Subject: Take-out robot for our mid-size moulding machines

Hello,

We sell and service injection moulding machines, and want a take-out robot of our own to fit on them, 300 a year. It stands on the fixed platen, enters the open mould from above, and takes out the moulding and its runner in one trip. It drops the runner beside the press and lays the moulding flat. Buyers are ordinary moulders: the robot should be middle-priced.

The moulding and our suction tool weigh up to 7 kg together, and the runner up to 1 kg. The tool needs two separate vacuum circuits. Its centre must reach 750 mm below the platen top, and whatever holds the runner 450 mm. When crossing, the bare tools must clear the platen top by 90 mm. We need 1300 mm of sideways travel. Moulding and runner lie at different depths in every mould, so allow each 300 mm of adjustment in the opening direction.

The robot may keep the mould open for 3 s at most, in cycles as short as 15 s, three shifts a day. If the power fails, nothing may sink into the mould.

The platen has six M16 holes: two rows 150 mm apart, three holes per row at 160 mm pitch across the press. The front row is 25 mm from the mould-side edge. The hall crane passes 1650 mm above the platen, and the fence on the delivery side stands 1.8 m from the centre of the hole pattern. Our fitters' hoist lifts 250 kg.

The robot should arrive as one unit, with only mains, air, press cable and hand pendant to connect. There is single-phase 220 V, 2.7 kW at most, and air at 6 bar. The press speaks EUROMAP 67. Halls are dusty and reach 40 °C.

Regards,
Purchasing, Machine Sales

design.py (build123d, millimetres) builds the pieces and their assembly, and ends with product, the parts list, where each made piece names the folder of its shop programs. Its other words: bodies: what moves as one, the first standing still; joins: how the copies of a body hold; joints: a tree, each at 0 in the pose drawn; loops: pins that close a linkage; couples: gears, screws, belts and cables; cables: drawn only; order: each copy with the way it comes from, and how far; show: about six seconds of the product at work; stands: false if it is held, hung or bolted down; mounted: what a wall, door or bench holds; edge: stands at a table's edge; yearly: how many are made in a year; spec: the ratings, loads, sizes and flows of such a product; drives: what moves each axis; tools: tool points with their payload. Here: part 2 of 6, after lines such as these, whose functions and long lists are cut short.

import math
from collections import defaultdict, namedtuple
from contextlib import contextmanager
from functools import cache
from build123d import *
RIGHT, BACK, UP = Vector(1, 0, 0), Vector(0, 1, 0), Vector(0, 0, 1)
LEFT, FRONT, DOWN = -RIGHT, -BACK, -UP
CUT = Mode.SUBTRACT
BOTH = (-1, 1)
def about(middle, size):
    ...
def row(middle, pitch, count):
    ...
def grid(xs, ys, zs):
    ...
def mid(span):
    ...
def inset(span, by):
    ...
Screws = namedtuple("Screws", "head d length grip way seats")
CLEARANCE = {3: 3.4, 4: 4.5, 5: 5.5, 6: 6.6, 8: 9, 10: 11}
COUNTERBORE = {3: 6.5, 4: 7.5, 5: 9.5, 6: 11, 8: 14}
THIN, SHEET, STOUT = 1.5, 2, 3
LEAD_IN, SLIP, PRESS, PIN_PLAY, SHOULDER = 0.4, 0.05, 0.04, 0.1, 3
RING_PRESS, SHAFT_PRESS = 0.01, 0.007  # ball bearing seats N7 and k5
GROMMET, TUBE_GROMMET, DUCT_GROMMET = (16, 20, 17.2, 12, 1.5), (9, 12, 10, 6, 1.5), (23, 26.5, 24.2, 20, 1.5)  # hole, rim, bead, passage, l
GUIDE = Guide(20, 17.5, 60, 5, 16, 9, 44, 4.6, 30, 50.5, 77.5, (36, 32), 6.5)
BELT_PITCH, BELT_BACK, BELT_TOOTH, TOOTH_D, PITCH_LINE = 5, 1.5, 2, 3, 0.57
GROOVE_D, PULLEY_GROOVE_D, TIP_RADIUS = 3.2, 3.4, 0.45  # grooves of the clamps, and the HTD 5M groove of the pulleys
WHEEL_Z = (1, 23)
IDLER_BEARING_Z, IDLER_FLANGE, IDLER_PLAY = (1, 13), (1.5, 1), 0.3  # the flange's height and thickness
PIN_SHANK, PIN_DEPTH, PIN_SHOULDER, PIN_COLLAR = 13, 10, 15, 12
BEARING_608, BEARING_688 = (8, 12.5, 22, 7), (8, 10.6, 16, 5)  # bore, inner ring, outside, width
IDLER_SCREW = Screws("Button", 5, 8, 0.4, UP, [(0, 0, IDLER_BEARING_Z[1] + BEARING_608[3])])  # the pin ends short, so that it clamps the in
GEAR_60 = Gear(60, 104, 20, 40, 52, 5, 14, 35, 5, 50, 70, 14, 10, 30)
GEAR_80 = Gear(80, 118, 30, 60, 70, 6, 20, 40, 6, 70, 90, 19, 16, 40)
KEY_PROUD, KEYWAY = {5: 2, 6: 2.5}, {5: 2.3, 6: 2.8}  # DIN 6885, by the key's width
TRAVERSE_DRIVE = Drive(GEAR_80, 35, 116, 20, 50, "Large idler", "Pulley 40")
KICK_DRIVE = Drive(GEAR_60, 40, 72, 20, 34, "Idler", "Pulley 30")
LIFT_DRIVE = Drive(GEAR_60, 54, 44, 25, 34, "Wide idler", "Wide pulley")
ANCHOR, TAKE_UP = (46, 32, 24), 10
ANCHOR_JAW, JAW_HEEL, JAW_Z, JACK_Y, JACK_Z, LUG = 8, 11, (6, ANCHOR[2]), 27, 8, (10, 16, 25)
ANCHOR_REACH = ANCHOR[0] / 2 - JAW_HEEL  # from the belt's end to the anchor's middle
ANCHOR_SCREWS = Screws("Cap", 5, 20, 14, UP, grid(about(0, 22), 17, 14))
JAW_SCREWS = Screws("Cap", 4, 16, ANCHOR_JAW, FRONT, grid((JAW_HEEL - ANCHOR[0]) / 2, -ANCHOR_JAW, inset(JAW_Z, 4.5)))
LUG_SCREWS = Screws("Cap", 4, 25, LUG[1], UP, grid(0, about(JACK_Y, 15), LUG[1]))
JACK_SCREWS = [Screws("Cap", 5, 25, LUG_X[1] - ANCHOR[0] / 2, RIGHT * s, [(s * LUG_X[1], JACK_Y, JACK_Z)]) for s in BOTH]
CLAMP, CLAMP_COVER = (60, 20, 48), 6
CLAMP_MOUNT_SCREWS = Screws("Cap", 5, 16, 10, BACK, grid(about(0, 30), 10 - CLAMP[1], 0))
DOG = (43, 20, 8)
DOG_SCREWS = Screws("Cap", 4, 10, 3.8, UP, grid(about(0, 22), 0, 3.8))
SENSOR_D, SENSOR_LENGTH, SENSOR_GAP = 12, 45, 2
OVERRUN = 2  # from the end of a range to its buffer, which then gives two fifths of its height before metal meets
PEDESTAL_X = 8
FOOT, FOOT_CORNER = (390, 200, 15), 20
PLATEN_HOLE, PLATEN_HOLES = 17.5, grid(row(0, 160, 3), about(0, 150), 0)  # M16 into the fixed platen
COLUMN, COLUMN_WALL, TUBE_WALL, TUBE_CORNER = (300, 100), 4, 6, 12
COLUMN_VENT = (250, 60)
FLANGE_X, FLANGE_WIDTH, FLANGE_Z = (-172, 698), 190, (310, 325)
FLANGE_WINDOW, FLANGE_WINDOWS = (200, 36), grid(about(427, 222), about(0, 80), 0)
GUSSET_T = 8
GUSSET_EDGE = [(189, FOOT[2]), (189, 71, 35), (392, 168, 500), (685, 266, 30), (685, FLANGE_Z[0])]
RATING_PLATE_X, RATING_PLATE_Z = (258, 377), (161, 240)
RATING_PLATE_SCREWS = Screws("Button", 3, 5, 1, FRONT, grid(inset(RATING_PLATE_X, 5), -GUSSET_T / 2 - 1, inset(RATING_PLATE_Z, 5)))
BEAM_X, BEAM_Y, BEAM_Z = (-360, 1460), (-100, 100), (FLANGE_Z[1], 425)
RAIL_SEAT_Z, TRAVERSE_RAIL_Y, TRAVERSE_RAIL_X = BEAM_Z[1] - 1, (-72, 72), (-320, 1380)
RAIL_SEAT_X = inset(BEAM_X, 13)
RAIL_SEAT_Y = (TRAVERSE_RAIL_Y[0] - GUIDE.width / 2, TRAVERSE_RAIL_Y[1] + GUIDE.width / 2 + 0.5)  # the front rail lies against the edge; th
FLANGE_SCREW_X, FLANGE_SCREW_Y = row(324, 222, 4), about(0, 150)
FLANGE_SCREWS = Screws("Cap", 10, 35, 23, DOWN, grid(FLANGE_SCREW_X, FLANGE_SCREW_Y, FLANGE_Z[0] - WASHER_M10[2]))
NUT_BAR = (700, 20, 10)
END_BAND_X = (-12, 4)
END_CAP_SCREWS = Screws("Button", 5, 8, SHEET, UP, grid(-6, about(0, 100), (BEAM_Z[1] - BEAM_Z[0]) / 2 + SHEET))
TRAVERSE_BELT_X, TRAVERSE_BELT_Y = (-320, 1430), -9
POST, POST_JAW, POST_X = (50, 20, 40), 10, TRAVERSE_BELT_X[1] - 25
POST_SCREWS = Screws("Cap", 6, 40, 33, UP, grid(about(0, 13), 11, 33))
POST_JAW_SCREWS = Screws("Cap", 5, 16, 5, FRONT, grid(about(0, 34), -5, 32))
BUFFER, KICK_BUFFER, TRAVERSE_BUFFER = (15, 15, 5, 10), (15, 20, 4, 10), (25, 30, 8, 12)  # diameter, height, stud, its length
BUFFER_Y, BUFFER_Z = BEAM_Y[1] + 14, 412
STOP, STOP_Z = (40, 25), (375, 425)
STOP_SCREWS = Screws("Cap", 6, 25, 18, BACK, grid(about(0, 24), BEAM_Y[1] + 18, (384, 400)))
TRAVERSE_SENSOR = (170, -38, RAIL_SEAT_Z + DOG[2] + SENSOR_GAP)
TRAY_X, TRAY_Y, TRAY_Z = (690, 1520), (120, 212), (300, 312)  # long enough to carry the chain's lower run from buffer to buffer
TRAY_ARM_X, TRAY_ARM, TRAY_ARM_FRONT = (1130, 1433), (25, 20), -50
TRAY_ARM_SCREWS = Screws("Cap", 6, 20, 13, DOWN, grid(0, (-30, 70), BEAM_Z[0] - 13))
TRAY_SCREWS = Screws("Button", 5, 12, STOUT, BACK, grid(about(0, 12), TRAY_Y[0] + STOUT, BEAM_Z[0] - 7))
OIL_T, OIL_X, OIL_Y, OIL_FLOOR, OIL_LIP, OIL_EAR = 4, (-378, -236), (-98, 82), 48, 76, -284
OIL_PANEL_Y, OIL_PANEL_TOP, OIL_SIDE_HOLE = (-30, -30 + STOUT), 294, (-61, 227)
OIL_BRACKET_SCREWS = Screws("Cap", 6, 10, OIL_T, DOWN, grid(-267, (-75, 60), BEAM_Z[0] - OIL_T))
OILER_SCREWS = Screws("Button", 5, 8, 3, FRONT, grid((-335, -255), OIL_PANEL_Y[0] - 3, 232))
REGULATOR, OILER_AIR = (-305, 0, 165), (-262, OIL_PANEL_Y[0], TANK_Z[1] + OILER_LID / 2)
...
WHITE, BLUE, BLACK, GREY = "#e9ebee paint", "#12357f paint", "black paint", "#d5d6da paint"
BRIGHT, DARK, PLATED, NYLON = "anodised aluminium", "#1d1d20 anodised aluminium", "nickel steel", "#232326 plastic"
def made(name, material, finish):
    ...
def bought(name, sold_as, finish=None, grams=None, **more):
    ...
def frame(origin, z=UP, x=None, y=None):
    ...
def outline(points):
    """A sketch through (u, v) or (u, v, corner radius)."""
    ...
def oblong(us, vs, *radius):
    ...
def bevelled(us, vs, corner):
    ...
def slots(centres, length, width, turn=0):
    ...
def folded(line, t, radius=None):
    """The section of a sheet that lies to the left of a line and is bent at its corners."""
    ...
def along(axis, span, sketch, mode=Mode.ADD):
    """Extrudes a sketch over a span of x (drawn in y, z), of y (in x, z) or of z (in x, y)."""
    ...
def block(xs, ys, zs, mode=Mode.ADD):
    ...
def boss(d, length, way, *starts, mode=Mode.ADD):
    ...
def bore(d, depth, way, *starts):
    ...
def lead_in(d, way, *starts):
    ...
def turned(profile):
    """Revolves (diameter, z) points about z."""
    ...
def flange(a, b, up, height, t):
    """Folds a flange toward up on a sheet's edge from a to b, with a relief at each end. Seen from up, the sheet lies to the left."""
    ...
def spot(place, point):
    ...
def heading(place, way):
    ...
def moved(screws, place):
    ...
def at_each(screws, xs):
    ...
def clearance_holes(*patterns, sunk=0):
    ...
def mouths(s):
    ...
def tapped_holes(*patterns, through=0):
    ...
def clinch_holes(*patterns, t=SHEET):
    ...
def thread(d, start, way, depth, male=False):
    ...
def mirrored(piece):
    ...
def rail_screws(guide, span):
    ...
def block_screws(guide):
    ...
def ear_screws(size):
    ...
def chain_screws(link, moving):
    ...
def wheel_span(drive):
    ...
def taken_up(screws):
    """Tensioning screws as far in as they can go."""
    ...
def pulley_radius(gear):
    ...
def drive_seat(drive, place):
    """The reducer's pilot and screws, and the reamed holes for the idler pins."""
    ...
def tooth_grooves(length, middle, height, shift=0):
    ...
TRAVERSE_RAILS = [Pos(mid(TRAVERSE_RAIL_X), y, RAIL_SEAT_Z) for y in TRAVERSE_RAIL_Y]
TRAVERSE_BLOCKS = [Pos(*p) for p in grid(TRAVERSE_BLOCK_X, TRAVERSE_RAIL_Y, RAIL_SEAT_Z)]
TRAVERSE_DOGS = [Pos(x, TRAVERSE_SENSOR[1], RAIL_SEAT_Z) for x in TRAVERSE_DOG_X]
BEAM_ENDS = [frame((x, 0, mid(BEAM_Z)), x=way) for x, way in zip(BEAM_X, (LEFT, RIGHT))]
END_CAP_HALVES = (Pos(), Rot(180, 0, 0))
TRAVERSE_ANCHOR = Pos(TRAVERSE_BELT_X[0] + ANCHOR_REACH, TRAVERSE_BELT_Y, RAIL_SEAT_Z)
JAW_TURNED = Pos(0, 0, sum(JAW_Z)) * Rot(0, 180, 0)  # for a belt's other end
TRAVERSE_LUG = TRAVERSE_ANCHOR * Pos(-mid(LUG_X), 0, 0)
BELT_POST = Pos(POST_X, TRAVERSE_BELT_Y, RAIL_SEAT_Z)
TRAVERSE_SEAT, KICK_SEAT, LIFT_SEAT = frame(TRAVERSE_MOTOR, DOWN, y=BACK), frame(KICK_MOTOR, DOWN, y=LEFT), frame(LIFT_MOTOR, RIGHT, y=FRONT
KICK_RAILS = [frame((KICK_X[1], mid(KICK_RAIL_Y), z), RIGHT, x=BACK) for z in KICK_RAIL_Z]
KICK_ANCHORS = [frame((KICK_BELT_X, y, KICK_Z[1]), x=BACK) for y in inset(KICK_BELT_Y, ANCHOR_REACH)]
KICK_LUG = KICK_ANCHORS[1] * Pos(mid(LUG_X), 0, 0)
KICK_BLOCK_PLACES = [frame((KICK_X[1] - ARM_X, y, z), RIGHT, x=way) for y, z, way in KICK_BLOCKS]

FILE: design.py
LIFT_RAIL, *LIFT_BLOCKS = [frame((-PROFILE[0] / 2, 0, z), LEFT, x=way) for z, way in zip((mid(LIFT_RAIL_Z), *LIFT_BLOCK_Z), (UP, DOWN, UP))]
MINI_RAIL, *MINI_BLOCKS = [frame((INNER_STEP[0], MINI_RAIL_Y, z), LEFT, x=UP) for z in (mid(MINI_RAIL_Z), *MINI_BLOCK_Z)]
LOWER_CLAMP, UPPER_CLAMP = [frame((0, LIFT_BELT_Y, z), way, y=FRONT) for z, way in zip(CLAMP_Z, (LEFT, RIGHT))]
PULLED_HOME = Pos(TAKE_UP / 2, 0, 0)  # where no jack screw holds a slotted piece, its screws stand at the slots' ends
CLAMP_MOUNTS = [UPPER_CLAMP, LOWER_CLAMP * PULLED_HOME]
KICK_ANCHOR_MOUNTS = [KICK_ANCHORS[0] * PULLED_HOME.inverse(), KICK_ANCHORS[1]]
LIFT_DOGS = {PRODUCT: [frame((SPINE_X, SPINE_Y[1] - DOG[1] / 2, PRODUCT_SENSOR[2] - lift), LEFT, x=UP) for lift in DOG_LIFTS["product"]],
             RUNNER: [frame((RUNNER_DOG_X, -PROFILE[1] / 2, RUNNER_SENSOR[2] - lift), FRONT, x=UP) for lift in DOG_LIFTS["runner"]]}
ROLLERS = [frame((mid(DOUBLING_X), DOUBLING_Y + mid(WHEEL_Z), z), FRONT, x=UP) for z in ROLLER_Z]
ROLLER_MOUNTS = [ROLLERS[0] * PULLED_HOME.inverse(), ROLLERS[1]]
LIFT_STRIKER = Pos(0, 0, TIE_BAR_Z[1] + ARM_BUFFER[1] + OVERRUN - LIFT_RANGE["product"][0] + LIFT_STRIKER_HIGH / 2)
OUTER_GRIP, INNER_GRIP = [frame((x, DOUBLING_Y, z), way, x=UP) for x, z, way in zip(DOUBLING_X, GRIP_Z, (FRONT, BACK))]
SHIELD, DUCT_BACK, DUCT_CAP = Pos(0, PLATE_BACK + THIN / 2, 0), Pos(DUCT_X[0] + SHEET / 2, 0, 0), Pos(0, mid(DUCT_Y), 0)
HINGES = [Pos(CABINET_X[1], CABINET_Y[1], z) for z in HINGE_Z]
STRAP = frame((CABINET_X[0], CABINET_Y[1], mid(CABINET_Z)), DOWN, x=LEFT)
PANEL_UNITS = {"Servo drive": (SERVO_DRIVE, [Pos(x, PANEL_Y, mid(PANEL_Z)) for x in SERVO_DRIVE_X]),
               "Controller": (CONTROLLER, [Pos(CONTROLLER_X, PANEL_Y, mid(PANEL_Z))]),
               "Earth bar": (EARTH_BAR, [Pos(*EARTH_BAR_AT)]),
               "Line filter": (LINE_FILTER, [frame(LINE_FILTER_AT, RIGHT, y=BACK)])}
WALL_UNITS = {"Braking resistor": (RESISTOR, [frame((mid(GUARD_X), CABINET_Y[0], z), RIGHT, y=FRONT) for z in RESISTOR_Z]),
              "Cable entry": (ENTRY, [frame(ENTRY_AT, BACK, y=LEFT)]),
              "Press socket": (PRESS_SOCKET, [frame(PRESS_SOCKET_AT, y=LEFT)]),
              "Pendant socket": (PENDANT_SOCKET, [frame(PENDANT_SOCKET_AT, BACK, y=LEFT)]),
              "Main switch": (MAIN_SWITCH, [frame(MAIN_SWITCH_AT, y=LEFT)]),
              "Stop button": (STOP_BUTTON, [frame(STOP_BUTTON_AT, y=LEFT)])}
BEACON_PLACE, OIL_BLOCK_PLACE = Pos(*BEACON) * Rot(0, 0, BEACON_TURN), frame(OIL_BLOCK_AT, BACK, y=UP)
VALVE_PLACE, BOARD_PLACE = frame(VALVES_AT, RIGHT, y=UP), frame(BOARD_AT, BACK, y=UP)


def flip(arm, vector):
    x, y, z = vector
    return Vector(x, y * arm.side, z)


def point_on(arm, point):
    return Vector(ARM_X, arm.y, 0) + flip(arm, point)


def on(arm, place=Pos(), even="y"):
    """A place on an arm. On the runner arm it is mirrored, for a piece that is the same on both sides along its axis even."""
    x, y, z = (flip(arm, heading(place, way)) * (arm.side if axis == even else 1) for axis, way in zip("xyz", (RIGHT, BACK, UP)))
    return frame(point_on(arm, place.position), z, x=x)


def lift_stops(arm):
    """Stops on the carriage. The runner's are met by the buffers at the arm's ends. The product arm, which goes only half of its tool's way,
    meets a buffer with its lower belt clamp, and the tie bar's buffer with its striker."""
    down, up = LIFT_RANGE[arm.name]
    if arm is PRODUCT:
        return [frame((PLATE_X[1], STOP_Y, CLAMP_Z[0] + up + CLAMP[0] / 2 + OVERRUN + BUFFER[1] + LIFT_STOP[2] / 2), DOWN, x=RIGHT)]
    reach = ARM_BUFFER[1] - ARM_BUFFER_AT[0] + OVERRUN + NOSE_STOP[2] - LIFT_STOP[2] / 2
    return [frame((PLATE_X[1], STOP_Y, CLAMP_Z[0] + up + reach), DOWN, x=RIGHT), Pos(PLATE_X[1], STOP_Y, CLAMP_Z[1] + down - reach)]


def kick_post(arm):
    reach = KICK_RANGE[arm.name][1] + SHELF_WIDTH / 2 + KICK_BUFFER[1] + OVERRUN + KICK_POST[1] / 2
    return on(arm, Pos(KICK_POST_X - ARM_X, KICK_MOTOR[1] - reach, KICK_Z[1]))


class Chain:
    """A drag chain. From its fixed pin it runs ahead, turns back toward the side, and sags a little on its way to the moving pin at end."""

    def __init__(self, link, lying, bending, free, end, ahead, side, bed, level=0):
        self.link, self.lying, self.bending = link, lying, bending
        self.rise, self.last_sag = Vector(end).dot(side) - bed - link.height / 2, lying + bending + free - 1
        self.turns = self.closed([0] * lying + [180 / bending] * bending + [0] * (free + level), [0] * lying + [-1 / bending] * bending + [1 / free] * free + [0] * level)
        pins = self.pins(self.turns)
        self.fixed = frame(Vector(end) - ahead * pins[-1][0] - side * self.rise, side, x=ahead)
        *self.places, self.moving = [self.fixed * Pos(x, 0, z) * Rot(0, -slope, 0) for x, z, slope in pins]

    def pins(self, turns):
        x = z = slope = 0
        found = []
        for turn in turns:
            slope += turn
            found.append((x, z, slope))
            x, z = x + self.link.pitch * math.cos(math.radians(slope)), z + self.link.pitch * math.sin(math.radians(slope))
        return found

    def closed(self, turns, change):
        """Adds as much of the change to the turns as brings the last pin to the moving end's height."""
        low, high = -10, 40
        while high - low > 1e-11:
            share = (low + high) / 2
            tried = [turn + share * more for turn, more in zip(turns, change)]
            low, high = (share, high) if self.pins(tried)[-1][1] < self.rise else (low, share)
        return tried

    def hinges(self, roll):
        """The pins that turn while the chain rolls by so many links. The links between them move as one."""
        start, end = sorted((self.lying, self.lying + roll))
        return {*range(start, end), *range(start + self.bending, end + self.bending)} | ({0, self.last_sag} if abs(roll) > 1 else set())

    def pose(self, roll):
        """The travel of the moving end, and each pin's turn from where it is drawn, when so many more links have lain down."""
        def bent(k, first):
            return max(0, min(k + 1, first + self.bending) - max(k, first))

        last_bent = self.lying + self.bending + (math.ceil(roll) - 1 if roll > 0 else math.floor(roll))
        turns = [turn + self.turns[self.lying] * (bent(k, self.lying + roll) - bent(k, self.lying)) if k + 1 > self.lying + roll else 0 for k, turn in enumerate(self.turns)]
        turns[last_bent] += 180 - sum(turns)
        opening = [bent(k, self.lying + roll) / self.bending if roll >= self.bending else k == last_bent for k in range(len(turns))]  # far out, the whole bend opens
        turns = self.closed(turns, [(k == self.last_sag) - share for k, share in enumerate(opening)])
        return self.pins(turns)[-1][0] - self.pins(self.turns)[-1][0], [now - drawn for now, drawn in zip(turns, self.turns)]


class GuidedChain(Chain):
    """A chain that stands between two walls, which keep both of its legs straight."""

    def __init__(self, link, count, start, end, ahead, side):
        self.link, self.count, self.fixed = link, count, frame(start, side, x=ahead)
        self.reach, _, self.rise = spot(self.fixed.inverse(), end)
        self.turns = self.turns_at(0)
        *self.places, last = [self.fixed * Pos(x, 0, z) * Rot(0, -slope, 0) for x, z, slope in self.pins(self.turns)]
        self.moving = last * Rot(180, 0, 0)

    def turns_at(self, travel):
        r, pitch = self.rise / 2, self.link.pitch

        def track(s, straight):
            angle = min(max((s - straight) / r, 0), math.pi)
            return min(s, straight, 2 * straight + math.pi * r - s) + r * math.sin(angle), r - r * math.cos(angle)

        def pins_on(straight):
            found = [0]
            for _ in range(self.count):
                found.append(solved(lambda s: math.dist(track(s, straight), track(found[-1], straight)), pitch, found[-1], found[-1] + 2 * pitch))
            return [track(s, straight) for s in found]

        pins = pins_on(solved(lambda straight: pins_on(straight)[-1][0], self.reach + travel, 0, self.count * pitch))
        slopes = [0, *[math.degrees(math.atan2(abs(b[1] - a[1]), b[0] - a[0])) for a, b in zip(pins, pins[1:])], 180]
        return [b - a for a, b in zip(slopes, slopes[1:])]

    def hinges(self, roll):
        """Over the lift's range the bend rolls down to the fixed end. The links beyond it stay straight and move as one."""
        return set(range(max(k for k, turn in enumerate(self.turns) if turn > 1e-6) + 1))


def solved(rising, value, low, high):
    while high - low > 1e-8:
        low, high = (mid((low, high)), high) if rising(mid((low, high))) < value else (low, mid((low, high)))
    return low


INNER_CHAIN = GuidedChain(FINE_LINK, 27, INNER_CHAIN_START, INNER_CHAIN_END, UP, BACK)
TRAVERSE_CHAIN = Chain(WIDE_LINK, 8, 11, 21, TRAVERSE_CHAIN_END, RIGHT, UP, TRAY_Z[0] + STOUT, level=2)  # fixed near mid-travel and cut to suit the stroke
KICK_CHAIN = Chain(WIDE_LINK, 6, 10, 5, KICK_CHAIN_END, FRONT, UP, KICK_TRAY_Z)
LIFT_CHAINS = {arm: Chain(SLIM_LINK, 20 + more, 12, 3 + more, LIFT_CHAIN_END, UP, RIGHT, MAST_X + MAST_T) for more, arm in enumerate(ARMS)}


# ======== Pedestal and traverse beam ========

@made("Foot", STEEL, WHITE)
def make_foot():
    with BuildPart() as part:
        along("z", (0, FOOT[2]), bevelled(about(0, FOOT[0]), about(0, FOOT[1]), FOOT_CORNER))
        bore(PLATEN_HOLE, FOOT[2], UP, *PLATEN_HOLES)
        along("z", (0, FOOT[2]), slots([(0, 0)], *COLUMN_VENT), CUT)
    return part.part


@made("Column", STEEL, WHITE)
def make_column():
    xs, ys, zs = about(0, COLUMN[0]), about(0, COLUMN[1]), (FOOT[2], FLANGE_Z[0])
    with BuildPart() as part:
        along("z", zs, oblong(xs, ys, TUBE_CORNER))
        along("z", zs, oblong(inset(xs, COLUMN_WALL), inset(ys, COLUMN_WALL), TUBE_CORNER - COLUMN_WALL), CUT)
    return part.part


@made("Gusset", STEEL, WHITE)
def make_gusset():
    with BuildPart() as part:
        along("y", about(0, GUSSET_T), outline([(COLUMN[0] / 2, FOOT[2]), *GUSSET_EDGE, (COLUMN[0] / 2, FLANGE_Z[0])]))
        tapped_holes(RATING_PLATE_SCREWS)
    return part.part


@made("Rating plate", STAINLESS, STAINLESS)
def make_rating_plate():
    with BuildPart() as part:
        along("y", (-GUSSET_T / 2 - RATING_PLATE_SCREWS.grip, -GUSSET_T / 2), oblong(RATING_PLATE_X, RATING_PLATE_Z, 3))
        clearance_holes(RATING_PLATE_SCREWS)
    return part.part


@made("Top flange", STEEL, WHITE)
def make_top_flange():
    with BuildPart() as part:
        along("z", FLANGE_Z, bevelled(FLANGE_X, about(0, FLANGE_WIDTH), 8))
        along("z", FLANGE_Z, slots([(0, 0)], *COLUMN_VENT), CUT)
        along("z", FLANGE_Z, slots(FLANGE_WINDOWS, *FLANGE_WINDOW), CUT)
        clearance_holes(moved(FLANGE_SCREWS, Pos(-PEDESTAL_X, 0, 0)))
    return part.part


@made("Traverse beam", STEEL, WHITE)
def make_traverse_beam():
    """The tube is straightened to 0.5 mm, and one face is milled under rails, pulley, idlers and belt ends."""
    with BuildPart() as part:
        along("x", BEAM_X, oblong(BEAM_Y, BEAM_Z, TUBE_CORNER))
        along("x", BEAM_X, oblong(inset(BEAM_Y, TUBE_WALL), inset(BEAM_Z, TUBE_WALL), TUBE_CORNER - TUBE_WALL), CUT)
        along("z", (RAIL_SEAT_Z, BEAM_Z[1]), oblong(RAIL_SEAT_X, RAIL_SEAT_Y, 12), CUT)
        clearance_holes(FLANGE_SCREWS)
        tapped_holes(*[moved(rail_screws(GUIDE, TRAVERSE_RAIL_X), at) for at in TRAVERSE_RAILS],
                     *[moved(END_CAP_SCREWS, at * half) for at in BEAM_ENDS for half in END_CAP_HALVES],
                     *[moved(DOG_SCREWS, at) for at in TRAVERSE_DOGS], moved(ANCHOR_SCREWS, TRAVERSE_ANCHOR), moved(LUG_SCREWS, TRAVERSE_LUG),
                     moved(POST_SCREWS, BELT_POST), at_each(STOP_SCREWS, STOP_X), at_each(HANGER_SCREWS, HANGER_X),
                     at_each(TRAY_ARM_SCREWS, TRAY_ARM_X), OIL_BRACKET_SCREWS, BEAM_EARTH, through=TUBE_WALL)
    return part.part


@made("Nut bar", STEEL, "zinc steel")
def make_nut_bar():
    middle = mid(FLANGE_SCREW_X[1:3])
    with BuildPart() as part:
        block(about(0, NUT_BAR[0]), about(0, NUT_BAR[1]), (0, NUT_BAR[2]))
        bore(FLANGE_SCREWS.d, NUT_BAR[2], UP, *[(x - middle, 0, 0) for x in FLANGE_SCREW_X])
    return part.part


@made("End cap plate", SHEET_STEEL, BLUE)
def make_end_cap_plate():
    with BuildPart() as part:
        along("x", (0, SHEET), oblong(BEAM_Y, about(0, BEAM_Z[1] - BEAM_Z[0]), TUBE_CORNER))
    return part.part


@made("End cap rim", SHEET_STEEL, BLUE)
def make_end_cap_rim():
    """Half of the rim round the beam's end."""
    y, z = BEAM_Y[1] + SHEET, END_CAP_SCREWS.seats[0][2]
    with BuildPart() as part:
        along("x", END_BAND_X, folded([(y, 0), (y, z), (-y, z), (-y, 0)], SHEET, TUBE_CORNER))
        clearance_holes(END_CAP_SCREWS)
    return part.part


@made("Belt post", STEEL, PLATED)
def make_belt_post():
    with BuildPart() as part:
        block(about(0, POST[0]), (0, POST[1]), (0, POST[2]))
        clearance_holes(POST_SCREWS, sunk=POST[2])
        tapped_holes(POST_JAW_SCREWS, through=POST[1])
    return part.part


@made("Belt post jaw", ALLOY, BRIGHT)
def make_belt_post_jaw():
    belt_z = TRAVERSE_BELT_Z - RAIL_SEAT_Z
    with BuildPart() as part:
        block(about(0, POST[0]), (-POST_JAW, 0), (0, POST[2]))
        block(about(0, POST[0]), (-BELT_BACK, 0), (0, belt_z + TRAVERSE_DRIVE.width / 2 + 0.5), CUT)
        tooth_grooves(POST[0], belt_z - 3, TRAVERSE_DRIVE.width + 11)
        clearance_holes(POST_JAW_SCREWS, sunk=POST_JAW)
    return part.part


@made("Belt anchor", ALLOY, DARK)
def make_belt_anchor():
    """Its slots let a jack screw tension the belt."""
    centres = [p[:2] for p in ANCHOR_SCREWS.seats]
    with BuildPart() as part:
        block(about(0, ANCHOR[0]), (0, ANCHOR[1]), (0, ANCHOR[2]))
        along("z", (0, ANCHOR[2]), slots(centres, CLEARANCE[5] + TAKE_UP, CLEARANCE[5]), CUT)
        along("z", (ANCHOR_SCREWS.grip, ANCHOR[2]), slots(centres, COUNTERBORE[5] + TAKE_UP, COUNTERBORE[5]), CUT)
        tapped_holes(JAW_SCREWS, moved(JAW_SCREWS, JAW_TURNED), *map(taken_up, JACK_SCREWS))
    return part.part


@made("Anchor jaw", ALLOY, DARK)
def make_anchor_jaw():
    """Its heel is screwed down beyond the belt's end, and its grooves lock seven teeth."""
    with BuildPart() as part:
        block(about(0, ANCHOR[0]), (-ANCHOR_JAW, 0), JAW_Z)
        block((-ANCHOR_REACH, ANCHOR[0] / 2), (-BELT_BACK, 0), JAW_Z, CUT)
        tooth_grooves(ANCHOR[0] - JAW_HEEL, mid(JAW_Z), 2 * ANCHOR[2], JAW_HEEL / 2)
        clearance_holes(JAW_SCREWS)
    return part.part


@made("Jack lug", ALLOY, DARK)
def make_jack_lug():
    with BuildPart() as part:
        block(about(0, LUG[0]), about(JACK_Y, LUG[2]), (0, LUG[1]))
        clearance_holes(LUG_SCREWS)
        bore(CLEARANCE[5], LUG[0], RIGHT, (-LUG[0] / 2, JACK_Y, JACK_Z))
    return part.part


@made("Switch dog", STEEL, "zinc steel")
def make_switch_dog():
    with BuildPart() as part:
        block(about(0, DOG[0]), about(0, DOG[1]), (0, DOG[2]))
        clearance_holes(DOG_SCREWS, sunk=DOG[2])
    return part.part

@made("Traverse stop", ALLOY, DARK)
def make_traverse_stop():
    with BuildPart() as part:
        block(about(0, STOP[0]), (BEAM_Y[1], BEAM_Y[1] + STOP[1]), STOP_Z)
        clearance_holes(STOP_SCREWS, sunk=STOP[1])
        bore(TRAVERSE_BUFFER[2], STOP[0], RIGHT, (-STOP[0] / 2, BUFFER_Y, BUFFER_Z))
    return part.part


@made("Tray arm", ALLOY, DARK)
def make_tray_arm():
    with BuildPart() as part:
        block(about(0, TRAY_ARM[0]), (TRAY_ARM_FRONT, TRAY_Y[0]), (BEAM_Z[0] - TRAY_ARM[1], BEAM_Z[0]))
        clearance_holes(TRAY_ARM_SCREWS, sunk=TRAY_ARM[1])
        tapped_holes(TRAY_SCREWS)
    return part.part


@made("Chain tray", SHEET_STEEL, BLUE)
def make_chain_tray():
    with BuildPart() as part:
        along("x", TRAY_X, folded([(TRAY_Y[0], BEAM_Z[0]), (TRAY_Y[0], TRAY_Z[0]), (TRAY_Y[1], TRAY_Z[0]), (TRAY_Y[1], TRAY_Z[1])], STOUT))
        clearance_holes(at_each(TRAY_SCREWS, TRAY_ARM_X), at_each(TRAY_STAY_SCREW, HANGER_X[1:]))
        clinch_holes(moved(chain_screws(WIDE_LINK, False), TRAVERSE_CHAIN.fixed), t=STOUT)
    return part.part


@made("Oiler bracket", STEEL, WHITE)
def make_oiler_bracket():
    line = [(OIL_X[0], OIL_LIP), (OIL_X[0], OIL_FLOOR), (OIL_X[1], OIL_FLOOR), (OIL_X[1], BEAM_Z[0]), (OIL_EAR, BEAM_Z[0])]
    with BuildPart() as part:
        along("y", OIL_Y, folded(line, OIL_T))
        clearance_holes(OIL_BRACKET_SCREWS)
        bore(TUBE_GROMMET[0], OIL_T, LEFT, (OIL_X[1], *OIL_SIDE_HOLE))
    return part.part


@made("Oiler panel", STEEL, WHITE)
def make_oiler_panel():
    wall, floor, lip = OIL_X[1] - OIL_T, OIL_FLOOR + OIL_T, OIL_X[0] + 3 * OIL_T
    edge = [(lip, floor), (wall - 8, floor), (wall, floor + 8), (wall, OIL_PANEL_TOP), (OIL_X[0], OIL_PANEL_TOP, 6), (OIL_X[0], OIL_LIP + 25), (lip, OIL_LIP)]
    with BuildPart() as part:
        along("y", OIL_PANEL_Y, outline(edge))
        bore(11, STOUT, BACK, OILER_AIR)
        clinch_holes(OILER_SCREWS, REGULATOR_SCREWS, t=STOUT)
    return part.part


# ======== Cabinet ========

SHELL_NUTS = [at_each(CABINET_STAY_SCREWS, HANGER_X), FAN_SCREWS, GUARD_SCREWS, moved(STRAP_SCREW, STRAP), *[moved(HINGE_SCREWS, at) for at in HINGES],
              *[moved(ear_screws(size), at) for size, places in WALL_UNITS.values() for at in places]]
PANEL_NUTS = [moved(DIN_SCREWS, Pos(*DIN_AT)), *[moved(ear_screws(size), at) for size, places in PANEL_UNITS.values() for at in places]]
DOOR_NUTS = [moved(DOOR_SCREWS, at) for at in (*HINGES, STRAP)]


@made("Door strap", STEEL, BLACK)
def make_door_strap():
    with BuildPart() as part:
        along("x", (0, STOUT), oblong(about(0, HINGE[1]), about(0, HINGE[2]), 3))
        clearance_holes(DOOR_SCREWS, STRAP_SCREW)
    return part.part


@made("Cabinet hanger", STEEL, BLACK)
def make_cabinet_hanger():
    under = CABINET_Z[0] - HANGER[1]
    with BuildPart() as part:
        along("x", about(0, HANGER[0]), folded([(BEAM_Y[1], HANGER_TOP), (BEAM_Y[1], under), (CABINET_Y[1], under)], HANGER[1], 10))
        clearance_holes(HANGER_SCREWS, CABINET_FLOOR_SCREWS, CABINET_STAY_SCREWS)
        tapped_holes(TRAY_STAY_SCREW, through=HANGER[1])
    return part.part


@made("Cabinet shell", SHEET_STEEL, GREY)
def make_cabinet_shell():
    (left, right), (front, back) = CABINET_X, CABINET_Y
    with BuildPart() as part:
        along("z", CABINET_Z, folded([(left, back), (left, front), (right, front), (right, back)], SHEET))
        along("x", (right - SHEET, right), oblong(about(FAN[1], FAN_CUTOUT), about(FAN[2], FAN_CUTOUT), 3), CUT)
        bore(GROMMET[0], SHEET, BACK, RESISTOR_LEAD)
        for name in ("Cable entry", "Press socket", "Pendant socket", "Main switch", "Stop button"):
            size, places = WALL_UNITS[name]
            with Locations(*places):
                block(about(0, size[0] - 12), (-SHEET, 0), about(0, size[2] - 6), CUT)
        bore(CLEARANCE[4], SHEET, LEFT, *TIE_HOLES)
        bore(GLAND[0] + 0.4, SHEET, RIGHT, GLAND_AT)
        bore(EARTH_STUD[0], SHEET, BACK, SHELL_EARTH)
        clinch_holes(*SHELL_NUTS)
    return part.part


def cabinet_plan():
    (left, right), front = inset(CABINET_X, SHEET), CABINET_Y[0] + SHEET
    return outline([(left, CABINET_Y[1]), (left, front, SHEET), (right, front, SHEET), (right, CABINET_Y[1])])


@made("Cabinet floor", SHEET_STEEL, GREY)
def make_cabinet_floor():
    with BuildPart() as part:
        along("z", (CABINET_Z[0], CABINET_Z[0] + SHEET), cabinet_plan())
        clinch_holes(at_each(CABINET_FLOOR_SCREWS, HANGER_X))
    return part.part


@made("Cabinet roof", SHEET_STEEL, GREY)
def make_cabinet_roof():
    with BuildPart() as part:
        along("z", (CABINET_Z[1] - THIN, CABINET_Z[1]), cabinet_plan())
    return part.part


@made("Mounting panel", SHEET_STEEL, GREY)
def make_mounting_panel():
    wall = CABINET_Y[0] + SHEET
    with BuildPart() as part:
        along("z", PANEL_Z, folded([(PANEL_X[1], wall), (PANEL_X[1], PANEL_Y), (PANEL_X[0], PANEL_Y), (PANEL_X[0], wall)], SHEET))
        bore(GROMMET[0], PANEL_Y - CABINET_Y[0], BACK, RESISTOR_LEAD)
        clinch_holes(*PANEL_NUTS)
    return part.part


@made("Cabinet door", SHEET_STEEL, GREY)
def make_cabinet_door():
    corners = [Vector(CABINET_X[i], DOOR_Y[1], CABINET_Z[j]) for i, j in ((0, 0), (1, 0), (1, 1), (0, 1))]
    skin = (DOOR_Y[1] - THIN, DOOR_Y[1])
    with BuildPart() as part:
        block(CABINET_X, skin, CABINET_Z)
        for a, b in zip(corners, corners[1:] + corners[:1]):
            short = (b - a).normalized() * 2.5 * THIN
            flange(a + short, b - short, FRONT, DOOR_Y[1] - DOOR_Y[0], THIN)
        along("y", skin, slots([(CABINET_X[0] + 90, z) for z in row(mid(CABINET_Z), 12, 12)], 100, 4), CUT)  # air outlet
        bore(EARTH_STUD[0], THIN, FRONT, DOOR_EARTH)
        clinch_holes(*DOOR_NUTS, t=THIN)
    return part.part


@made("Resistor guard", SHEET_STEEL, GREY)
def make_resistor_guard():
    (low, high), wall, shoulder = GUARD_Z, CABINET_Y[0] - THIN, GUARD_FRONT + GUARD_BEVEL
    face = inset(GUARD_Z, GUARD_BEVEL)
    line = [(wall, high + GUARD_LIP), (wall, high), (shoulder, high), (GUARD_FRONT, face[1]), (GUARD_FRONT, face[0]), (shoulder, low), (wall, low), (wall, low - GUARD_LIP)]
    with BuildPart() as part:
        along("x", GUARD_X, folded(line, THIN))
        for x, (start, end) in zip(GUARD_X, (inset(face, 20), inset(face, 20)[::-1])):
            flange((x, GUARD_FRONT, start), (x, GUARD_FRONT, end), BACK, 12, THIN)
        columns, rows = map(row, (mid(GUARD_X), mid(GUARD_Z)), GUARD_SLOT_PITCH, GUARD_SLOTS)
        with Locations(*grid(columns, GUARD_FRONT, rows)):
            Box(GUARD_SLOT[0], 4 * THIN, GUARD_SLOT[1], mode=CUT)
        clearance_holes(GUARD_SCREWS)
    return part.part


# ======== Drive parts ========

def toothed(teeth):
    """The outline of an HTD 5M pulley: round grooves that open through a radius at each tip."""
    r = teeth * BELT_PITCH / math.tau - PITCH_LINE
    with BuildSketch() as sketch:
        Circle(r)
        with PolarLocations(r - TIP_RADIUS, teeth):
            Circle(PULLEY_GROOVE_D / 2, mode=CUT)
        fillet(sketch.vertices(), TIP_RADIUS)
    return sketch.sketch


def pulley_screw(drive):
    gear = drive.gear
    return Screws("Set", 5, 10, 0, RIGHT, [(gear.shaft / 2 + KEY_PROUD[gear.key] + 10, 0, mid(WHEEL_Z))])


def pulley(drive):
    gear, zs = drive.gear, wheel_span(drive)
    with BuildPart() as part:
        along("z", zs, toothed(gear.teeth))
        bore(gear.shaft, zs[1], UP, (0, 0, 0))
        lead_in(gear.shaft, UP, (0, 0, zs[0]))
        block((0, gear.shaft / 2 + KEYWAY[gear.key]), about(0, gear.key), zs, CUT)  # keyway to DIN 6885
        bore(pulley_screw(drive).d, pulley_radius(gear), RIGHT, (0, 0, mid(WHEEL_Z)))
    return part.part


def stock_pulley(drive):
    gear, start = drive.gear, drive.gear.shaft / 2 + KEYWAY[drive.gear.key]
    return bought(drive.pulley, f"timing pulley HTD 5M, {gear.teeth} teeth, for a {drive.width} mm belt, hard anodised, bore {gear.shaft} H7 with keyway", BRIGHT,
                  material=ALLOY, threads=[thread(pulley_screw(drive).d, (start, 0, mid(WHEEL_Z)), RIGHT, pulley_radius(gear) - start)])


@stock_pulley(KICK_DRIVE)
def make_pulley_30():
    return pulley(KICK_DRIVE)


@stock_pulley(LIFT_DRIVE)
def make_wide_pulley():
    return pulley(LIFT_DRIVE)


@stock_pulley(TRAVERSE_DRIVE)
def make_pulley_40():
    return pulley(TRAVERSE_DRIVE)


def bearing_seats(zs):
    _, _, seat, width = BEARING_608
    bore(seat - SHOULDER, zs[1], UP, (0, 0, 0))
    for z, way, depth in ((zs[0], UP, IDLER_BEARING_Z[0] + width - zs[0]), (zs[1], DOWN, zs[1] - IDLER_BEARING_Z[1])):
        bore(seat - RING_PRESS, depth, way, (0, 0, z))
        lead_in(seat - RING_PRESS, way, (0, 0, z))


@bought("Roller", "flanged idler pulley HTD 5M, 20 teeth, for a 15 mm belt, bored for two bearings", BRIGHT, material=ALLOY)
def make_roller():
    with BuildPart() as part:
        along("z", inset(WHEEL_Z, ROLLER_FLANGE[1]), toothed(ROLLER_TEETH))
        for z, way in zip(WHEEL_Z, (UP, DOWN)):
            boss(*ROLLER_FLANGE, way, (0, 0, z))
        bearing_seats(WHEEL_Z)
    return part.part


def idler(drive):
    """Its flanges keep the belt on the pulley."""
    (high, thick), zs = IDLER_FLANGE, inset(wheel_span(drive), -IDLER_PLAY)
    with BuildPart() as part:
        boss(drive.idler_d + 2 * high, zs[1] - zs[0], UP, (0, 0, zs[0]))
        chamfer(part.edges().filter_by(GeomType.CIRCLE), LEAD_IN)
        revolve(Plane.XZ * oblong((drive.idler_d / 2, drive.idler_d), inset(zs, thick)), Axis.Z, mode=CUT)
        bearing_seats(zs)
    return part.part


@made("Idler", ALLOY, "aluminium")
def make_idler():
    return idler(KICK_DRIVE)


@made("Wide idler", ALLOY, "aluminium")
def make_wide_idler():
    return idler(LIFT_DRIVE)


@made("Large idler", ALLOY, "aluminium")
def make_large_idler():
    return idler(TRAVERSE_DRIVE)


@made("Idler pin", TOUGH_STEEL, "blackened steel")
def make_idler_pin():
    shank, seat, collar, top = PIN_SHANK + PRESS, BEARING_608[0], PIN_COLLAR, mouths(IDLER_SCREW)[0].Z
    with BuildPart() as part:
        turned([(0, -PIN_DEPTH), (shank - 2 * LEAD_IN, -PIN_DEPTH), (shank, LEAD_IN - PIN_DEPTH), (shank, 0), (PIN_SHOULDER, 0), (PIN_SHOULDER, WHEEL_Z[0] / 2),
                (collar, WHEEL_Z[0] / 2), (collar, WHEEL_Z[0]), (seat, WHEEL_Z[0]), (seat, top - LEAD_IN), (seat - 2 * LEAD_IN, top), (0, top)])
        tapped_holes(IDLER_SCREW)
    return part.part


# ======== Traverse carriage, hood and kick beam ========

@made("Saddle", ALLOY, DARK)
def make_saddle():
    seat_z = (SADDLE_Z[0], RAIL_SEAT_Z + GUIDE.block_top)
    inner = TRAVERSE_RAIL_Y[1] - GUIDE.block_width / 2
    with BuildPart() as part:
        along("z", SADDLE_Z, oblong(SADDLE_X, SADDLE_Y, 3))
        for x in TRAVERSE_BLOCK_X:
            for left, ys in ((48, (SADDLE_Y[0] - 10, -inner)), (41, (inner - 2, inner + GUIDE.block_width + 2))):
                along("z", seat_z, oblong((x - left, x + 52), ys, 4.5), CUT)
        along("z", SADDLE_Z, oblong(about(SADDLE_X[1], 2 * POST_ROOM), inset((TRAVERSE_BELT_Y - POST_JAW, TRAVERSE_BELT_Y + POST[1]), -3), 6), CUT)
        drive_seat(TRAVERSE_DRIVE, TRAVERSE_SEAT)
        clearance_holes(*[moved(block_screws(GUIDE), at) for at in TRAVERSE_BLOCKS], KICK_ROOT_SCREWS, moved(STRIKER_SCREWS, Pos(*STRIKER_AT)), sunk=10)
        bore(SENSOR_D, SENSOR_LENGTH, UP, TRAVERSE_SENSOR)
        bore(*ROOT_DOWEL, UP, *ROOT_DOWELS)
        bore(OIL_ELBOW_ROOM, GEAR_80.wall, UP, *grid(TRAVERSE_BLOCK_X[0] + OIL_ELBOW.X, TRAVERSE_RAIL_Y, SADDLE_Z[0]))
        tapped_holes(HOOD_FACE_SCREWS, BOARD_BRACKET_SCREWS, moved(ear_screws(VALVES), VALVE_PLACE), moved(ear_screws(OIL_BLOCK), OIL_BLOCK_PLACE), through=GEAR_80.wall)
    return part.part


@made("Striker", ALLOY, DARK)
def make_striker():
    with BuildPart() as part:
        block(about(0, STRIKER[0]), about(0, STRIKER[1]), (-STRIKER[2], 0))
        tapped_holes(STRIKER_SCREWS)
    return part.part


@made("Hood", SHEET_STEEL, BLUE)
def make_hood():
    (front, back), (low, top) = HOOD_Y, HOOD_Z
    with BuildPart() as part:
        along("x", HOOD_X, folded([(back, low), (back, top), (front, top), (front, low)], THIN, HOOD_CORNER - THIN))
        block((HOOD_X[0], HOOD_NOTCH[0]), (front, front + THIN), (low, HOOD_NOTCH[1]), CUT)
        clearance_holes(HOOD_FRONT_SCREWS, HOOD_BACK_SCREWS, HOOD_TOP_SCREWS)
        with Locations(BEACON_PLACE):
            bore(CLEARANCE[4], THIN, DOWN, *BEACON_STUDS)
            bore(GROMMET[0], THIN, DOWN, (0, 0, 0))
    return part.part


def hood_tabs(x, inward, front_from):
    """The three tabs of an end wall that the hood is screwed to."""
    (front, back), top, r = inset(HOOD_Y, THIN), HOOD_Z[1] - THIN, HOOD_CORNER + 4
    for a, b in (((front, front_from), (front, top - r)), ((front + r, top), (back - r, top)), ((back, top - r), (back, HOOD_Z[0] + 5))):
        ends = [(x, *a), (x, *b)][::int(-inward.X)]
        flange(*ends, inward, HOOD_TAB, SHEET)
    clinch_holes(HOOD_FRONT_SCREWS, HOOD_BACK_SCREWS, HOOD_TOP_SCREWS)


@made("Hood face", SHEET_STEEL, BLUE)
def make_hood_face():
    (front, back), low, top, x = inset(HOOD_Y, THIN), HOOD_Z[0], HOOD_Z[1] - THIN, HOOD_X[1]
    skin, r = (x - SHEET, x), HOOD_CORNER - THIN
    vents = [(x, y + radius * math.cos(a), VENT_Z + radius * math.sin(a)) for y in VENT_Y for radius, count in VENT_RINGS.items()
             for quarter in range(4) for a in row(quarter * math.pi / 2, VENT_PITCH / radius, count)]
    with BuildPart() as part:
        along("x", skin, outline([(front, low), (back, low), (back, top, r), (front, top, r)]))
        hood_tabs(x, LEFT, low + 5)
        flange((x, back - 5, low), (x, front + 5, low), LEFT, 36, SHEET)
        clearance_holes(HOOD_FACE_SCREWS, *[moved(EJECTOR_SCREWS, Pos(skin[0], y, EJECTOR_Z)) for y in SWITCH_Y])
        bore(VENT_HOLE, SHEET, LEFT, *vents)
        bore(TUBE_GROMMET[0], SHEET, LEFT, *grid(x, TRAVERSE_RAIL_Y, OIL_HOLE_Z))
        for y in SWITCH_Y:
            block(skin, about(y, SWITCH - 3), about(SWITCH_Z, SWITCH - 3), CUT)
        along("x", skin, oblong(about(mid(TRAY_Y), HORN_WIDTH - 12), inset(HORN_Z, 8), 5), CUT)
    return part.part


@made("Hood end", SHEET_STEEL, BLUE)
def make_hood_end():
    """The wall toward the press, which stands on the kick beam."""
    (front, back), low, top, x = inset(HOOD_Y, THIN), HOOD_Z[0] + 5, HOOD_Z[1] - THIN, HOOD_X[0]
    step, r = KICK_Y[1] + 1, HOOD_CORNER - THIN
    with BuildPart() as part:
        along("x", (x, x + SHEET), outline([(front, KICK_Z[1]), (step, KICK_Z[1]), (step, low), (back, low), (back, top, r), (front, top, r)]))
        hood_tabs(x, RIGHT, KICK_Z[1] + 5)
        flange((x + SHEET, step - 5, KICK_Z[1]), (x + SHEET, front + 5, KICK_Z[1]), LEFT, HOOD_TAB, SHEET)
        clearance_holes(HOOD_END_SCREWS)
    return part.part


@made("Chain horn", SHEET_STEEL, BLUE)
def make_chain_horn():
    (front, back), (low, top) = about(mid(TRAY_Y), HORN_WIDTH), HORN_Z
    with BuildPart() as part:
        along("x", HORN_X, folded([(front, top), (front, low), (back, low), (back, top)], SHEET))
        along("y", (front, back), outline([(HORN_NOSE[0], top), (HORN_X[1], HORN_NOSE[1]), (HORN_X[1], top)]), CUT)
        clinch_holes(moved(chain_screws(WIDE_LINK, True), TRAVERSE_CHAIN.moving))
    return part.part


@made("Board bracket", "galvanised steel DX51D", "zinc steel")
def make_board_bracket():
    front = HOOD_Y[0] + THIN
    with BuildPart() as part:
        along("x", BOARD_BRACKET_X, folded([(front, BOARD_BRACKET_TOP), (front, HOOD_Z[0]), (front + 28, HOOD_Z[0])], SHEET))
        clearance_holes(BOARD_BRACKET_SCREWS)
        clinch_holes(HOOD_FRONT_SCREWS)
        bore(4.2, STANDOFF, FRONT, *[spot(BOARD_PLACE, p) for p in BOARD_HOLES])
    return part.part


@made("IO board", "FR4", "green plastic")
def make_io_board():
    with BuildPart() as part:
        block(about(0, BOARD[0]), about(0, BOARD[1]), (0, BOARD[2]))
        bore(3.2, BOARD[2], UP, *BOARD_HOLES)
    return part.part


def t_slot(face, middle, inward):
    mouth, lip, width, depth = T_SLOT
    half = [(face, mouth / 2), (face + inward * lip, mouth / 2), (face + inward * lip, width / 2), (face + inward * depth, width / 2)]
    return [(u, middle + v) for u, v in half] + [(u, middle - v) for u, v in half[::-1]]


@made("Kick beam", EXTRUSION, BRIGHT)
def make_kick_beam():
    (back, face), z, half = KICK_X, mid(KICK_Z), (KICK_Z[1] - KICK_Z[0]) / 2
    panel, inside = face - KICK_RECESS, half - KICK_LAND
    chamber = [(back + KICK_WALL, inside), (face - KICK_LAND, inside), (face - KICK_LAND, 27), (panel - KICK_WALL, 24), (panel - KICK_WALL, 12),
               (panel - T_SLOT[3] - KICK_WALL, 12), (panel - T_SLOT[3] - KICK_WALL, KICK_WALL / 2), (back + KICK_WALL, KICK_WALL / 2)]
    with BuildPart() as part:
        along("y", KICK_Y, oblong(KICK_X, KICK_Z, 1))
        along("y", KICK_Y, outline([(face, z - 27), (face, z + 27), (panel, z + 25), (panel, z - 25)]), CUT)
        along("y", KICK_Y, outline(t_slot(panel, z, -1)), CUT)
        for s in BOTH:
            along("y", KICK_Y, outline([(x, z + s * dz) for x, dz in chamber]), CUT)
        along("x", (back, back + KICK_WALL), oblong(KICK_WINDOW_Y, KICK_WINDOW_Z, 8), CUT)
        along("z", (z + inside, KICK_Z[1]), oblong(KICK_OUTLET_X, KICK_OUTLET_Y, 8), CUT)
        bore(ROOT_DOWEL[0], KICK_Z[0] + KICK_LAND - SADDLE_Z[0], UP, *ROOT_DOWELS)
        tapped_holes(*[moved(rail_screws(GUIDE, KICK_RAIL_Y), at) for at in KICK_RAILS], *[moved(ANCHOR_SCREWS, at) for at in KICK_ANCHOR_MOUNTS],
                     *[moved(KICK_POST_SCREWS, kick_post(arm)) for arm in ARMS],
                     moved(LUG_SCREWS, KICK_LUG), KICK_ROOT_SCREWS, NOSE_SCREWS, HOOD_END_SCREWS, through=KICK_LAND)
        tapped_holes(KICK_TRAY_SCREWS, through=KICK_WALL)
    return part.part


@made("Kick stop", ALLOY, BRIGHT)
def make_kick_stop():
    with BuildPart() as part:
        block(KICK_STOP_X, KICK_STOP_Y, inset(KICK_RAIL_Z, -GUIDE.width / 2))
        clearance_holes(NOSE_SCREWS)
    return part.part


@made("Nose", SHEET_STEEL, BLUE)
def make_nose():
    (tip, back), (low, top) = NOSE_Y, NOSE_Z
    with BuildPart() as part:
        along("x", (KICK_X[0] - 0.5, KICK_STOP_X[1]), folded([(back, top), (tip, top), (tip, low), (back, low)], THIN, NOSE_CORNER - THIN))
    return part.part


@made("Nose cheek", SHEET_STEEL, BLUE)
def make_nose_cheek():
    (tip, back), (low, top) = NOSE_Y, NOSE_Z
    with BuildPart() as part:
        along("x", (0, THIN), outline([(back, top), (tip, top, NOSE_CORNER), (tip, low, NOSE_CORNER), (back, low)]))
        clearance_holes(moved(NOSE_SCREWS, Pos(-KICK_STOP_X[1], 0, 0)))
    return part.part


@made("Kick flag", STEEL, BLACK)
def make_kick_flag():
    with BuildPart() as part:
        along("y", (-STOUT, 0), outline(KICK_FLAG))
        tapped_holes(KICK_FLAG_SCREW, through=STOUT)
        clearance_holes(JAW_SCREWS)
    return part.part


@made("Kick tray", SHEET_STEEL, BLACK)
def make_kick_tray():
    lip = KICK_TRAY_X + SHEET
    line = [(KICK_X[0], KICK_TRAY_SCREWS.seats[0][2] - 9), (KICK_X[0], KICK_TRAY_Z), (lip, KICK_TRAY_Z), (lip, KICK_TRAY_Z + 12)]
    with BuildPart() as part:
        along("y", KICK_TRAY_Y, folded(line, SHEET))
        clearance_holes(KICK_TRAY_SCREWS)
        clinch_holes(*[moved(chain_screws(WIDE_LINK, False), on(arm, KICK_CHAIN.fixed)) for arm in ARMS])
    return part.part

# ======== Arm carriages ========

def carriage_plate(arm):
    (wide, narrow), (low, top), (upper, lower) = [y + THIN for y in COVER_FRONT], PLATE_Z, [z + 1 for z in COVER_KNEE]
    edge = [(PLATE_BACK, low), (PLATE_BACK, top), (wide, top), (wide, upper), (narrow, lower, 10), (narrow, low)]
    with BuildPart() as part:
        along("x", PLATE_X, outline(edge))
        bore(REDUCER_ROOM, GEAR_60.length, LEFT, LIFT_MOTOR)
        for _, y, z in (KICK_SENSOR, KICK_LIMIT) if arm is PRODUCT else (KICK_SENSOR, RUNNER_SENSOR, VANE_SENSOR):
            bore(SENSOR_D, PLATE_X[1] - PLATE_X[0], LEFT, (PLATE_X[1], y, z))
        bore(9, PLATE_X[1] - PLATE_X[0], LEFT, LEAD_HOLE)
        clearance_holes(*[moved(block_screws(GUIDE), at) for at in KICK_BLOCK_PLACES + LIFT_BLOCKS], SHELF_SCREWS, moved(HOUSING_SCREWS, LIFT_SEAT),
                        *[moved(LIFT_STOP_SCREWS, at) for at in lift_stops(arm)], sunk=10)
        tapped_holes(COVER_SCREWS, MAST_SCREWS, TIE_BAR_SCREWS if arm is PRODUCT else SHIELD_SCREWS)
    return part.part


@made("Product carriage", ALLOY, DARK)
def make_product_carriage():
    return carriage_plate(PRODUCT)


@made("Runner carriage", ALLOY, DARK)
def make_runner_carriage():
    return mirrored(carriage_plate(RUNNER))


@made("Motor shelf", ALLOY, DARK)
def make_motor_shelf():
    with BuildPart() as part:
        ends, (tip, root) = about(0, SHELF_WIDTH), [KICK_MOTOR[0] - x for x in SHELF_X]
        along("z", (-GEAR_60.wall, 0), outline([(ends[0], root), (ends[1], root), (ends[1], tip, 20), (ends[0], tip, 20)]))
        for x in inset(ends, SHELF_LUG / 2):
            block(about(x, SHELF_LUG), SHELF_LUG_Y, (0, SHELF_LUG))
        drive_seat(KICK_DRIVE, Pos())
        tapped_holes(moved(SHELF_SCREWS, KICK_SEAT.inverse()))
        tapped_holes(*SHELF_BUFFERS, through=SHELF_LUG)
    return part.part


@made("Kick post", ALLOY, DARK)
def make_kick_post():
    with BuildPart() as part:
        block(about(0, KICK_POST[0]), about(0, KICK_POST[1]), (0, KICK_POST[2]))
        clearance_holes(KICK_POST_SCREWS, sunk=KICK_POST[2])
    return part.part


@made("Lift stop", ALLOY, DARK)
def make_lift_stop():
    with BuildPart() as part:
        block((0, LIFT_STOP[0]), about(0, LIFT_STOP[1]), about(0, LIFT_STOP[2]))
        bore(BUFFER[2], LIFT_STOP[2], DOWN, LIFT_BUFFER)
        tapped_holes(LIFT_STOP_SCREWS)
    return part.part


@made("Nose stop", ALLOY, DARK)
def make_nose_stop():
    with BuildPart() as part:
        block((0, NOSE_STOP[0]), about(0, NOSE_STOP[1]), (-LIFT_STOP[2] / 2, NOSE_STOP[2] - LIFT_STOP[2] / 2))
        tapped_holes(LIFT_STOP_SCREWS)
    return part.part


@made("Lift housing", ALLOY, DARK)
def make_lift_housing():
    with BuildPart() as part:
        along("z", (-HOUSING_DEPTH, 0), oblong(HOUSING_X, HOUSING_Y, 6))
        bore(REDUCER_ROOM, HOUSING_DEPTH - GEAR_60.wall, UP, (0, 0, -HOUSING_DEPTH))
        lead_in(REDUCER_ROOM, UP, (0, 0, -HOUSING_DEPTH))
        drive_seat(LIFT_DRIVE, Pos())
        tapped_holes(HOUSING_SCREWS)
    return part.part


@made("Product cover", SHEET_STEEL, BLUE)
def make_product_cover():
    top = (COVER_TOP - THIN, COVER_TOP)
    with BuildPart() as part:
        along("x", (COVER_X[0], COVER_X[1] - THIN), folded(COVER_LINE, THIN))
        block((COVER_X[0], PLATE_X[1] + 1), (MAST_FOOT - 1, COVER_BACK), top, CUT)
        block((PLATE_X[1], CLAMP[2] / 2 + 1), (LIFT_BELT_Y - CLAMP_COVER - 3, COVER_BACK), top, CUT)
        clearance_holes(COVER_SCREWS)
    return part.part


@made("Runner cover", SHEET_STEEL, BLUE)
def make_runner_cover():
    return mirrored(make_product_cover())


@made("Cover side", SHEET_STEEL, BLUE)
def make_cover_side():
    back, corner, knee, hollow, foot = COVER_LINE
    with BuildPart() as part:
        along("x", about(0, THIN), outline([back, (*corner, 2 * THIN), (*knee, 2 * THIN), (*hollow, THIN), foot, (COVER_BACK, PLATE_Z[0])]))
        clearance_holes(moved(STIFFENER_SCREWS, Pos(-THIN / 2, *STIFFENER_AT[1:])))
    return part.part


@made("Cover stiffener", STEEL, "zinc steel")
def make_cover_stiffener():
    with BuildPart() as part:
        block((-STIFFENER[0], 0), about(0, STIFFENER[1]), about(0, STIFFENER[2]))
        tapped_holes(STIFFENER_SCREWS, through=STIFFENER[0])
    return part.part


@made("Block shield", SHEET_STEEL, BLUE)
def make_block_shield():
    with BuildPart() as part:
        along("y", about(0, THIN), oblong(SHIELD_X, SHIELD_Z, 2))
        clearance_holes(moved(SHIELD_SCREWS, SHIELD.inverse()))
    return part.part


def chain_mast(arm):
    """It carries the fixed end of the lift chain."""
    (front, back), low, heel = MAST_Y, PLATE_Z[1], PLATE_Z[1] + 3 * MAST_T
    with BuildPart() as part:
        along("y", (MAST_FOOT, back), folded([(MAST_X, heel), (MAST_X, low), (PLATE_X[1], low)], MAST_T))
        along("z", (heel, MAST_TOP), folded([(MAST_X, back), (MAST_X, front), (MAST_CHEEK, front)], MAST_T))
        along("y", (front, front + MAST_T), outline([(MAST_CHEEK, BOX_Z[1]), (MAST_CHEEK, MAST_TOP), (MAST_X + 4 * MAST_T, MAST_TOP)]), CUT)
        along("x", (MAST_X, MAST_X + MAST_T), outline([(back, BOX_Z[0]), (back, MAST_TOP), (BOX_Y[1], MAST_TOP), (BOX_Y[1], BOX_Z[1], 10)]), CUT)
        along("x", (MAST_X, MAST_X + MAST_T), oblong(about(mid(DUCT_Y), MAST_WINDOW), MAST_WINDOW_Z, 6), CUT)
        clearance_holes(MAST_SCREWS)
        tapped_holes(moved(chain_screws(SLIM_LINK, False), LIFT_CHAINS[arm].fixed), through=MAST_T)
    return part.part


@made("Product mast", STEEL, WHITE)
def make_product_mast():
    return chain_mast(PRODUCT)


@made("Runner mast", STEEL, WHITE)
def make_runner_mast():
    return mirrored(chain_mast(RUNNER))


@made("Product chain box", SHEET_STEEL, WHITE)
def make_product_chain_box():
    left, (front, back), (low, top) = BOX_X[0], BOX_Y, BOX_Z
    relief = 2.5 * SHEET
    with BuildPart() as part:
        along("z", (low, low + SHEET), outline([(left, front), *BOX_WALL, (MAST_X, back), (left, back)]))
        flange((left, back - relief, low), (left, front, low), UP, top - low - THIN, SHEET)
        flange((MAST_X, back, low), (left + relief, back, low), UP, top - low - THIN, SHEET)
        along("z", (low, low + SHEET), slots([BOX_OUTLET], 50, 22), CUT)
        clinch_holes(moved(chain_screws(WIDE_LINK, True), KICK_CHAIN.moving), LID_SCREWS)
    return part.part


@made("Runner chain box", SHEET_STEEL, WHITE)
def make_runner_chain_box():
    return mirrored(make_product_chain_box())


@made("Product box wall", SHEET_STEEL, WHITE)
def make_product_box_wall():
    low, mouth_top = BOX_Z[0] + SHEET, BOX_Z[0] + WIDE_LINK.height
    with BuildPart() as part:
        along("z", (low, BOX_Z[1] - THIN), folded(BOX_WALL, SHEET))
        along("x", (BOX_X[1] - SHEET, BOX_X[1]), outline([(BOX_Y[0], low + 14), (BOX_MOUTH, mouth_top), (BOX_Y[0], mouth_top)]), CUT)
    return part.part


@made("Runner box wall", SHEET_STEEL, WHITE)
def make_runner_box_wall():
    return mirrored(make_product_box_wall())


@made("Box brow", SHEET_STEEL, WHITE)
def make_box_brow():
    """It closes the chain box above the chain."""
    with BuildPart() as part:
        along("y", about(0, SHEET), oblong(inset(BOX_X, SHEET), (BOX_BROW_Z, BOX_Z[1] - THIN)))
    return part.part


@made("Product box lid", SHEET_STEEL, BLUE)
def make_product_box_lid():
    left, (front, back), top, relief = BOX_X[0] - THIN, (BOX_Y[0] - SHEET, BOX_Y[1]), BOX_Z[1] + THIN, 2.5 * THIN
    nose, knee, tail = [Vector(x + dx, y + dy, top) for (x, y), (dx, dy) in zip(BOX_WALL, ((SHEET, -SHEET), (SHEET, -SHEET), (-1, -2.5)))]
    with BuildPart() as part:
        along("z", (BOX_Z[1], top), outline([(left, front), *[(p.X, p.Y) for p in (nose, knee, tail)], (tail.X, back), (left, back)]))
        flange((left, front + relief, top), (left, back, top), DOWN, 20, THIN)
        flange(knee + FRONT * 8, nose + BACK * relief, DOWN, LID_LIP, THIN)
        flange(nose + LEFT * relief, (left + relief, front, top), DOWN, LID_LIP, THIN)
        flange(tail, knee + (tail - knee).normalized() * 8, DOWN, LID_LIP, THIN)
        clearance_holes(LID_SCREWS)
    return part.part


@made("Runner box lid", SHEET_STEEL, BLUE)
def make_runner_box_lid():
    return mirrored(make_product_box_lid())


# ======== Arms ========

def profile_holes(cap_screws, front_wall):
    """What both arm profiles have: screw ports, the hoses' inlet, and the threads for rail, duct and belt clamps."""
    bore(PORT_D, PROFILE_Z[1], DOWN, *mouths(cap_screws))
    bore(ARM_INLET, PROFILE_WALL[0], LEFT, (PROFILE[0] / 2, *ARM_INLET_AT))
    tapped_holes(cap_screws)
    tapped_holes(moved(rail_screws(GUIDE, LIFT_RAIL_Z), LIFT_RAIL), DUCT_SCREWS, through=PROFILE_WALL[0])
    tapped_holes(*[moved(CLAMP_MOUNT_SCREWS, at) for at in CLAMP_MOUNTS], through=front_wall)


def hose_outlet():
    along("x", (HOSE_OUTLET_X, PROFILE[0] / 2), oblong(HOSE_OUTLET_Y, (SOLE_Z[0], HOSE_OUTLET_TOP), 6), CUT)
